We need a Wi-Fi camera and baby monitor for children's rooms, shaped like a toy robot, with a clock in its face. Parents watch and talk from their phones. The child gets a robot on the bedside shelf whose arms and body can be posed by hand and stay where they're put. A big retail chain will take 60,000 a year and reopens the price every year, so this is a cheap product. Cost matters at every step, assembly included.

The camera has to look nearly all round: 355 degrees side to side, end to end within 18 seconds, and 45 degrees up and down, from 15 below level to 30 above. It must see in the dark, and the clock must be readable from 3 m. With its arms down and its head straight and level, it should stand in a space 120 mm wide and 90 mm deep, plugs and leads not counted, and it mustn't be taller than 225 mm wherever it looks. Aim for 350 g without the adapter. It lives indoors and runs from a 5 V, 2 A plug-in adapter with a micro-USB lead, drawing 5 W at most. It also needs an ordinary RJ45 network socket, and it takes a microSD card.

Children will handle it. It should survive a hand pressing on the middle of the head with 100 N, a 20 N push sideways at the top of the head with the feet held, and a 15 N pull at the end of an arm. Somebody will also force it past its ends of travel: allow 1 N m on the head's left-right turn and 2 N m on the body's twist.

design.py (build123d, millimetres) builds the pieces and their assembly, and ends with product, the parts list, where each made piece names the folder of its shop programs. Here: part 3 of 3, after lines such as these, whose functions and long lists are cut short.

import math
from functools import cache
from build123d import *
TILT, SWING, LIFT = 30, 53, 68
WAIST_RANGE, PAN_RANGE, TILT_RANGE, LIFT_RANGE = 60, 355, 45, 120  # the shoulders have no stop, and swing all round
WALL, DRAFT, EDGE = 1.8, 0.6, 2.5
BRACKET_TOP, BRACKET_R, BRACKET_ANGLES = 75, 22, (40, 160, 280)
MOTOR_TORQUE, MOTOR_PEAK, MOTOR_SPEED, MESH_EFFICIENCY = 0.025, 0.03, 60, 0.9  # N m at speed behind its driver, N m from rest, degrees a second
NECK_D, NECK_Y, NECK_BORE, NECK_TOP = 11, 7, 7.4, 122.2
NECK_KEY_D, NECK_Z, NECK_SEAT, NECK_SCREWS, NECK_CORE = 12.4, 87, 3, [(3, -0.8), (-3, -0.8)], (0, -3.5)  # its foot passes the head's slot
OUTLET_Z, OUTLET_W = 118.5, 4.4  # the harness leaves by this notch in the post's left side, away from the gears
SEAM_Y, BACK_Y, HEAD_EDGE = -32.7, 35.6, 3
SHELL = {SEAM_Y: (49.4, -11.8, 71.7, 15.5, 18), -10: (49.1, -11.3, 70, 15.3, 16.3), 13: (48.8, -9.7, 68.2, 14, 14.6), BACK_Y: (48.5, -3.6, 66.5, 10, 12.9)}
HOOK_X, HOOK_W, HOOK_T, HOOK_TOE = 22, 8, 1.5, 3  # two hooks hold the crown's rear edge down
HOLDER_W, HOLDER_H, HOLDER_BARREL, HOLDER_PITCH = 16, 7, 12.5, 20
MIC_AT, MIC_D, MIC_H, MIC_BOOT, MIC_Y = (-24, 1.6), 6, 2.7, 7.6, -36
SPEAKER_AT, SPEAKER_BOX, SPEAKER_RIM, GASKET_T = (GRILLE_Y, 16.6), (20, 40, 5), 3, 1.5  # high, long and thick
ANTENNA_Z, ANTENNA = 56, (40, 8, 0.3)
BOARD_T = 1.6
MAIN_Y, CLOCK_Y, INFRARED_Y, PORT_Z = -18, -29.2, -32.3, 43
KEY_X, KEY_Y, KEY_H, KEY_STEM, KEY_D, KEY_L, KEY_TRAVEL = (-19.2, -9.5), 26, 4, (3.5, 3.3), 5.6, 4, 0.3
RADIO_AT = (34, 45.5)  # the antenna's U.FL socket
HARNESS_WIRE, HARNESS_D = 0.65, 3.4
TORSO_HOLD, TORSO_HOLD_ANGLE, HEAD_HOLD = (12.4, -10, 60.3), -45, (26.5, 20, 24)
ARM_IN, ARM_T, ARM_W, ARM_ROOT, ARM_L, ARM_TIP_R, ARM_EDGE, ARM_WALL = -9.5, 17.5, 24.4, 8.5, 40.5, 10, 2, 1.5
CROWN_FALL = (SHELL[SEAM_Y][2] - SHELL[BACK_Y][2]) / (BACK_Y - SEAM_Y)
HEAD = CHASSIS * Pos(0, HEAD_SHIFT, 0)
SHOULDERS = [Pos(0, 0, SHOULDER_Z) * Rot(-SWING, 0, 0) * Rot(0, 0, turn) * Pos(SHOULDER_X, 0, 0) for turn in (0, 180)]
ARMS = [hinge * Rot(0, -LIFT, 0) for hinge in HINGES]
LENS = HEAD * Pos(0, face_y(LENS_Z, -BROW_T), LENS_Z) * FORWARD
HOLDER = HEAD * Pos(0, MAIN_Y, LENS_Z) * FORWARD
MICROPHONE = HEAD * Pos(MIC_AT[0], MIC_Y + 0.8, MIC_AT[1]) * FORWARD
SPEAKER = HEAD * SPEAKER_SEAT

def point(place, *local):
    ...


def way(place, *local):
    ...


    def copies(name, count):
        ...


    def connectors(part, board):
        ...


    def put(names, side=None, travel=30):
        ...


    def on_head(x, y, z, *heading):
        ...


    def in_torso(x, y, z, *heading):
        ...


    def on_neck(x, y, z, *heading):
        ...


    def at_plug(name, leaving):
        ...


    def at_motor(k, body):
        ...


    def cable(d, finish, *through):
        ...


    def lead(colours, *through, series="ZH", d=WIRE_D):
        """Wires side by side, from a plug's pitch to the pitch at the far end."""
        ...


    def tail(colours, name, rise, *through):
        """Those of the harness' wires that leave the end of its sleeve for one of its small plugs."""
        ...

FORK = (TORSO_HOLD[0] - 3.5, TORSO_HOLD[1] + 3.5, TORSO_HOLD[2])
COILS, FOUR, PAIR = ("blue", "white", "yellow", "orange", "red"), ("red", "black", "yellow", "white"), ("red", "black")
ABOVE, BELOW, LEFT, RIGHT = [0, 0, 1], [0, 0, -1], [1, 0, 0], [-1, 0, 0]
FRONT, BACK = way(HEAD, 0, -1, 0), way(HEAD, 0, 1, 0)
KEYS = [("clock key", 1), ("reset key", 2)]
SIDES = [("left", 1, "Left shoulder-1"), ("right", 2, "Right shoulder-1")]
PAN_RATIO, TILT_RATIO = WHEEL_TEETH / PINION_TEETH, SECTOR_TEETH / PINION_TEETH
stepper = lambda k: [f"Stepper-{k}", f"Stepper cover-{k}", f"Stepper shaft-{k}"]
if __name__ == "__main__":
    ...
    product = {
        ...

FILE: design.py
        "stops": [
            *[{"joint": "waist", "at": end * WAIST_RANGE / 2, "between": ["Torso floor-1", "Hip-1"]} for end in (-1, 1)],
            # At each end of the pan the turntable's lug holds the thrust washer's wing against the torso's stop
            *[{"joint": "pan", "at": end * PAN_RANGE / 2, "between": ["Thrust washer-1", "Torso shell-1"]} for end in (-1, 1)],
            *[{"joint": "thrust washer", "at": end * PAN_RANGE / 4, "between": ["Thrust washer-1", "Torso shell-1"]} for end in (-1, 1)],
            *[{"joint": f"{side} lift", "at": end - LIFT, "between": [f"Arm shell-{k}", block_]} for side, k, block_ in SIDES for end in (0, LIFT_RANGE)],
            *[{"joint": name, "at": end, "between": [f"Key stem-{k}", f"Key switch-{k}"]} for name, k in KEYS for end in (0, KEY_TRAVEL)],
        ],
        "followers": [{"joint": "thrust washer", "between": ["Thrust washer-1", "Turntable-1"], "pushed": True}],
        "couples": [
            {"follows": "pan rotor", "drive": "pan", "ratio": -PAN_RATIO, "between": ["Pinion-1", "Pan wheel-1"]},
            {"follows": "tilt rotor", "drive": "tilt", "ratio": TILT_RATIO, "between": ["Pinion-2", "Neck-1"]},
        ],
        "drives": [{"joint": joint, "by": [f"Stepper-{k}", f"Stepper shaft-{k}"], "rated": round(MOTOR_TORQUE * ratio * MESH_EFFICIENCY, 3), "peak": round(MOTOR_PEAK * ratio * MESH_EFFICIENCY, 3),
                    "speed": round(MOTOR_SPEED / ratio), "brake": False} for joint, k, ratio in (("pan", 1, PAN_RATIO), ("tilt", 2, TILT_RATIO))],
        "tools": [{"on": "Lens-1", "at": point(LENS, 0, 0, 0), "payload_kg": 0}],
        # Rails: 5 V 2 A from the plug-in adapter, by the micro-USB socket and a 1.5 A fuse and a surge diode on the port board, then up two pairs of the harness.
        #   The main board makes 3.3 V 0.3 A, 1.8 V 0.15 A and 1.1 V 0.35 A (step-down converters) and a quiet 2.8 V 0.03 A (linear) from it. Peak 1 A at 5 V in all.
        # Pan stepper, 5 V 0.2 A: ULN2803 channels 5 to 8, down the harness, over the port board and its 5-way lead.
        # Tilt stepper, 5 V 0.2 A: ULN2803 channels 1 to 4, by its 5-way lead. No brakes or encoders: detent torque holds, and steps are counted from the stops.
        # Network jack and the two keys: by the harness to the processor. There is no stop button: unplugging stops it.
        # Display, 5 V 0.04 A: TM1650 on the clock board, by a level shifter and a 4-way lead. Infrared LEDs, 5 V 0.12 A, and light sensor: by a 4-way lead.
        # Filter switch: DRV8837, by a 2-way lead. Speaker: PAM8302A, by a 2-way lead. Microphone: biased from the 2.8 V rail through a filter, to the processor's input, by a 2-way lead. Antenna: radio module, by coaxial lead.
        # The harness comes finished and tested. Its four small plugs, 6 x 2.8 at most, drop one after the other down the neck before that goes into the chassis,
        #   and through turntable and spigot as the head goes on. Its 13-way plug stays in the head, and its wires are drawn as one sleeve up to it
        # Each lead that crosses a seam has a loop, so that the floor and the face come away far enough to pull its plug.
        "cables": [
            cable(HARNESS_D, "black rubber", in_torso(*FORK, 1, -1, 0), in_torso(*TORSO_HOLD, 1, -1, 0), in_torso(20, -13.1, 60.5, 1, 0, 0.05), in_torso(27.6, -9.9, 61, 1, 1, 0.07), in_torso(30.7, -2.4, 61.4, 0, 1, 0.05),
                  in_torso(27.6, 5.2, 61.7, -1, 1, 0.03), in_torso(20, 8.3, 61.8, -1, 0, 0), in_torso(11.2, 6.6, 61.9, -1, -0.25, 0.02), on_neck(0, 3.6, BRACKET_TOP - 2, 0, 0.05, 1), on_neck(0, 5, NECK_Z - NECK_SEAT, 0, 0.1, 1),
                  on_neck(-1.7, 6.6, 109, 0, 0, 1), on_neck(NECK_D / 2, NECK_Y, OUTLET_Z + 0.9, 0.94, 0, 0.34), on_head(*HEAD_HOLD, 0, 0, 1),
                  on_head(26.5, 22, 40, 0, 0, 1), on_head(26.3, 18.8, 47.8, 0, -1, 1), on_head(26, 11.2, 51, 0, -1, 0), on_head(26, 3.8, 47.8, 0, -1, -1), on_head(26, 0.9, 40, 0, 0, -1),
                  on_head(26, 1.3, 28, 0, 0, -1), on_head(26, -1.9, 20.2, 0, -1, -1), at_plug("harness", False)),
            *tail(PAIR, "power 1", 0.3, in_torso(2.2, 0.6, 57, 0.4, -0.6, 0.7)), *tail(PAIR, "power 2", -0.35, in_torso(6.3, 0, 56.5, -0.1, -0.7, 0.7)),
            *tail(("white", "green", "white", "orange"), "network", -1, in_torso(11.5, 2, 55.5, -0.9, -0.2, 0.4), in_torso(6.6, -2, 58.6, -0.2, -1, 0.2)),
            *tail((*COILS[:4], "grey"), "steps and keys", 0.95, in_torso(-3, 2.2, 56, 0.8, -0.1, 0.6), in_torso(3.5, -1.3, 60.6, 1, -0.9, 0.25)),
            *lead(COILS, at_plug("pan", True), in_torso(-14, 19, 56.5, 0, 1, 0), in_torso(-14, 25.5, 63, 0, 0, 1), in_torso(-14, 18, 70, 0, -1, 0), in_torso(-14, 10, 63.5, 0, -0.3, -1), at_motor(0, "torso")),
            *lead(COILS, at_plug("tilt", True), on_head(-30, -2.5, 16.5, -0.9, 0.4, 0.1), on_head(-39, 1, 30, 0, 0.2, 1), on_head(-39, 13, 42, 0, 1, 0), on_head(-37, 26, 35, 0.4, 0.6, -0.8),
                  on_head(-28, 29.5, 27.5, 1, 0, -0.2), at_motor(1, "head")),
            *lead(FOUR, at_plug("clock out", True), on_head(-29, -4.5, 11.5, 0.7, 0, -0.7), on_head(-21, -10.5, 8.5, 0.7, -0.7, 0), at_plug("clock in", False)),
            *lead(FOUR, at_plug("infrared out", True), on_head(25.5, -4.5, 58, 1, 0, -0.3), on_head(33, -11, 60.5, 0.3, -1, 0.1), on_head(33.5, -19, 58.5, -0.2, -0.7, -0.7),
                  on_head(26, -20.5, 51, -1, 0.1, -0.5), at_plug("infrared in", False)),
            *lead(PAIR, at_plug("filter", True), on_head(-17, -6.3, 62.3, 0, 0, 1), on_head(-17.5, -13, 65.4, -0.1, -1, 0), on_head(-19.5, -21.8, 61, -0.2, 0, -1), ["head", point(HOLDER, -HOLDER_W / 2 - 7, 5.5, 4), way(HOLDER, 1, 0, 0)]),
            *lead(PAIR, at_plug("speaker", True), on_head(38.5, 4, 43, 0, 1, 0.3), on_head(39, 24, 38, 0, 0, -1), on_head(41, 10, 34, 0.2, -1, 0), ["head", point(SPEAKER, -SPEAKER_BOX[0] / 2, 5, -SPEAKER_BOX[2] / 2), way(SPEAKER, 1, 0, 0)]),
            *lead(PAIR, at_plug("microphone", True), on_head(-39, -5, 21, -0.7, 0, -0.7), on_head(-43, -10, 11, 0, -0.7, -0.7), on_head(-42, -22, 5, 0, -1, -0.5), on_head(-33, -27, 0.5, 1, 0, 0),
                  ["head", point(MICROPHONE, 0, 0, -MIC_H - 0.3), FRONT]),
            cable(1.1, "grey plastic", on_head(RADIO_AT[0], MAIN_Y + BOARD_T, RADIO_AT[1], 0, 1, 0), on_head(27, -1, 53, -1, 0.7, 0.3), on_head(0, 2, 57, -1, 0.1, 0), on_head(-9, 11, 58, 0, 1, 0), on_head(5, 21, 57, 1, 0.2, 0), on_head(16, BACK_Y - WALL - ANTENNA[2], ANTENNA_Z, 0, 1, 0)),
        ],
        "order": [
            put("Torso shell-1"), put("Thrust washer-1", ABOVE, 10), put("Turntable-1", ABOVE, 20), put("Pan wheel-1", BELOW, 55), put(copies("Wheel screw", 2), BELOW, 55),
            *[step for side, k, block_ in SIDES for step in (
                {"group": f"{side} hub", "steps": [put(f"Shoulder hub-{k}"), put(f"Shoulder spring-{k}", way(SHOULDERS[k - 1], 1, 0, 0), 10)]},
                {"put": [f"@{side} hub"], "path": [way(SHOULDERS[k - 1], -4.3, 0, 0), [0, 0, -65]]},
                put(block_, way(SHOULDERS[k - 1], 1, 0, 0), 10), put(f"Shoulder screw-{k}", way(SHOULDERS[k - 1], 1, 0, 0), 25),
                {"group": f"{side} arm", "steps": [put(f"Arm shell-{k}"), put(f"Arm cover-{k}", way(ARMS[k - 1], -1, 0, 0), 10)]},
                put(f"@{side} arm", way(ARMS[k - 1], 0, 0, -1), 20), put(f"Hinge pin-{k}", way(SHOULDERS[0], 0, 1, 0), 25))],
            {"group": "pan drive", "steps": [put("Pan bracket-1"), put(stepper(1), BELOW, 15), put(["Motor screw-1", "Motor screw-2"], BELOW), put("Pinion-1", ABOVE, 10)]},
            put("@pan drive", BELOW, 55), put(copies("Bracket screw", 3), BELOW, 50),
            {"group": "head", "steps": [
                put("Head shell-1"), put("Antenna-1", FRONT, 75),
                put(["Speaker-1", "Speaker cone-1", "Speaker gasket-1"], FRONT, 55),
                {"group": "tilt drive", "steps": [
                    put("Tilt chassis-1"), put("Tilt bush-1", LEFT), put(stepper(2), RIGHT), put(["Motor screw-3", "Motor screw-4"], RIGHT), put("Pinion-2", LEFT), put("Neck-1", LEFT, 35),
                    {"group": "cheek", "steps": [put("Tilt cheek-1"), put("Tilt bush-2", RIGHT, 10)]}, put("@cheek", LEFT, 20), put(copies("Cheek screw", 2), LEFT, 20)]},
                {"put": ["@tilt drive"], "path": [[0, 0, 23.4], way(HEAD, 0, -65, 0)]}, put(copies("Chassis screw", 4), FRONT, 70),
                {"group": "face", "steps": [
                    put("Face frame-1"), put("Window tape-1", FRONT, 10), put("Window-1", FRONT, 10), put(["Microphone-1", "Microphone boot-1"], BACK),
                    {"group": "clock", "steps": [put("Clock board-1"), put(["Display-1", "Display LED segments-1"], FRONT, 10), put(connectors("Socket", "clock"), BACK, 10), put(connectors("Plug", "clock"), BACK, 10)]},
                    put("@clock", BACK), put(copies("Clock screw", 4), BACK),
                    {"group": "infrared", "steps": [put("Infrared board-1"), put(["Light sensor-1", "Light sensor sleeve-1"], FRONT, 10), put("Foam ring-1", FRONT, 10), put(connectors("Socket", "infrared"), BACK, 10), put(connectors("Plug", "infrared"), BACK, 10)]},
                    put("@infrared", BACK), put(copies("Infrared screw", 2), BACK),
                    {"group": "camera", "steps": [put("Main board-1"), put(["Card socket-1", *connectors("Socket", "main")], BACK, 10), put("Lens holder-1", FRONT, 10), put(copies("Holder screw", 2), BACK, 10),
                                                  put(["Lens-1", "Lens glass-1"], FRONT, 15)]},
                    put("@camera", BACK, 35), put(copies("Main screw", 4), BACK, 15), put(connectors("Plug", "main"), BACK, 10)]},
                put("@face", FRONT, 35), put(copies("Head screw", 4), BACK, 60),
                {"put": ["Brow-1"], "path": [way(HEAD, 0, -HOOK_TOE - 0.3, (HOOK_TOE + 0.3) * CROWN_FALL), way(HEAD, 0, 0, 35)]}]},
            put("@head", ABOVE, 15), put(copies("Neck screw", 2), BELOW, 60),
            {"group": "floor", "steps": [
                put("Torso floor-1"), put("Hip-1", BELOW, 10), put("Waist spring-1", ABOVE, 50), put("Waist washer-1", ABOVE, 50), put("Waist screw-1", ABOVE, 55),
                {"group": "ports", "steps": [put("Port board-1"), put(["Network jack-1", "Power socket-1", *copies("Key switch", 2), *copies("Key stem", 2), *connectors("Socket", "port")], ABOVE, 20), put(copies("Key", 2), [0, 1, 0], 10)]},
                {"put": ["@ports"], "path": [[0, -4, 0], [0, 0, 45]]}, put(copies("Port screw", 3), ABOVE, 45), put(connectors("Plug", "port"), ABOVE, 40)]},
            put("@floor", BELOW, 50), put(copies("Torso screw", 4), BELOW, 55),
            put(["Left foot-1", "Right foot-1"], BELOW, 15), put(copies("Sole", 2), BELOW, 25), put(copies("Foot screw", 4), BELOW), put(copies("Pad", 4), BELOW, 5),
        ],
        "show": [
            {"light": True, "seconds": 0.3},
            {"move": {"tilt": -TILT, "left lift": 20 - LIFT, "right lift": 20 - LIFT, "left swing": -SWING, "right swing": -SWING}, "seconds": 1.2},
            {"move": {"pan": -95, "tilt": -TILT_RANGE}, "seconds": 1.5},
            {"move": {"pan": 95, "tilt": -10, "waist": 20}, "seconds": 2},
            {"move": {"pan": 0, "tilt": 0, "waist": 0, "left lift": 0, "right lift": 0, "left swing": 0, "right swing": 0}, "seconds": 1.5},
        ],
        # Loads: a hand that presses on the top of the head, pushes it aside with the feet held, pulls at an arm, or forces a joint against its stop.
        "spec": {"grams": 350, "volts": 5, "watts": 5,
                 "loads": [*[{"on": "Head shell-1", "newtons": newtons, "way": push, "at": point(HEAD, 0, SEAM_Y + 1, SHELL[SEAM_Y][2] - 1)} for newtons, push in ((100, BELOW), (20, LEFT))],
                           {"on": "Arm shell-1", "newtons": 15, "way": way(ARMS[0], 0, 1, 0), "at": point(ARMS[0], 0, -ARM_W / 2, -ARM_L)},
                           {"joint": "pan", "newton_metres": 1}, {"joint": "waist", "newton_metres": 2}]},
    }
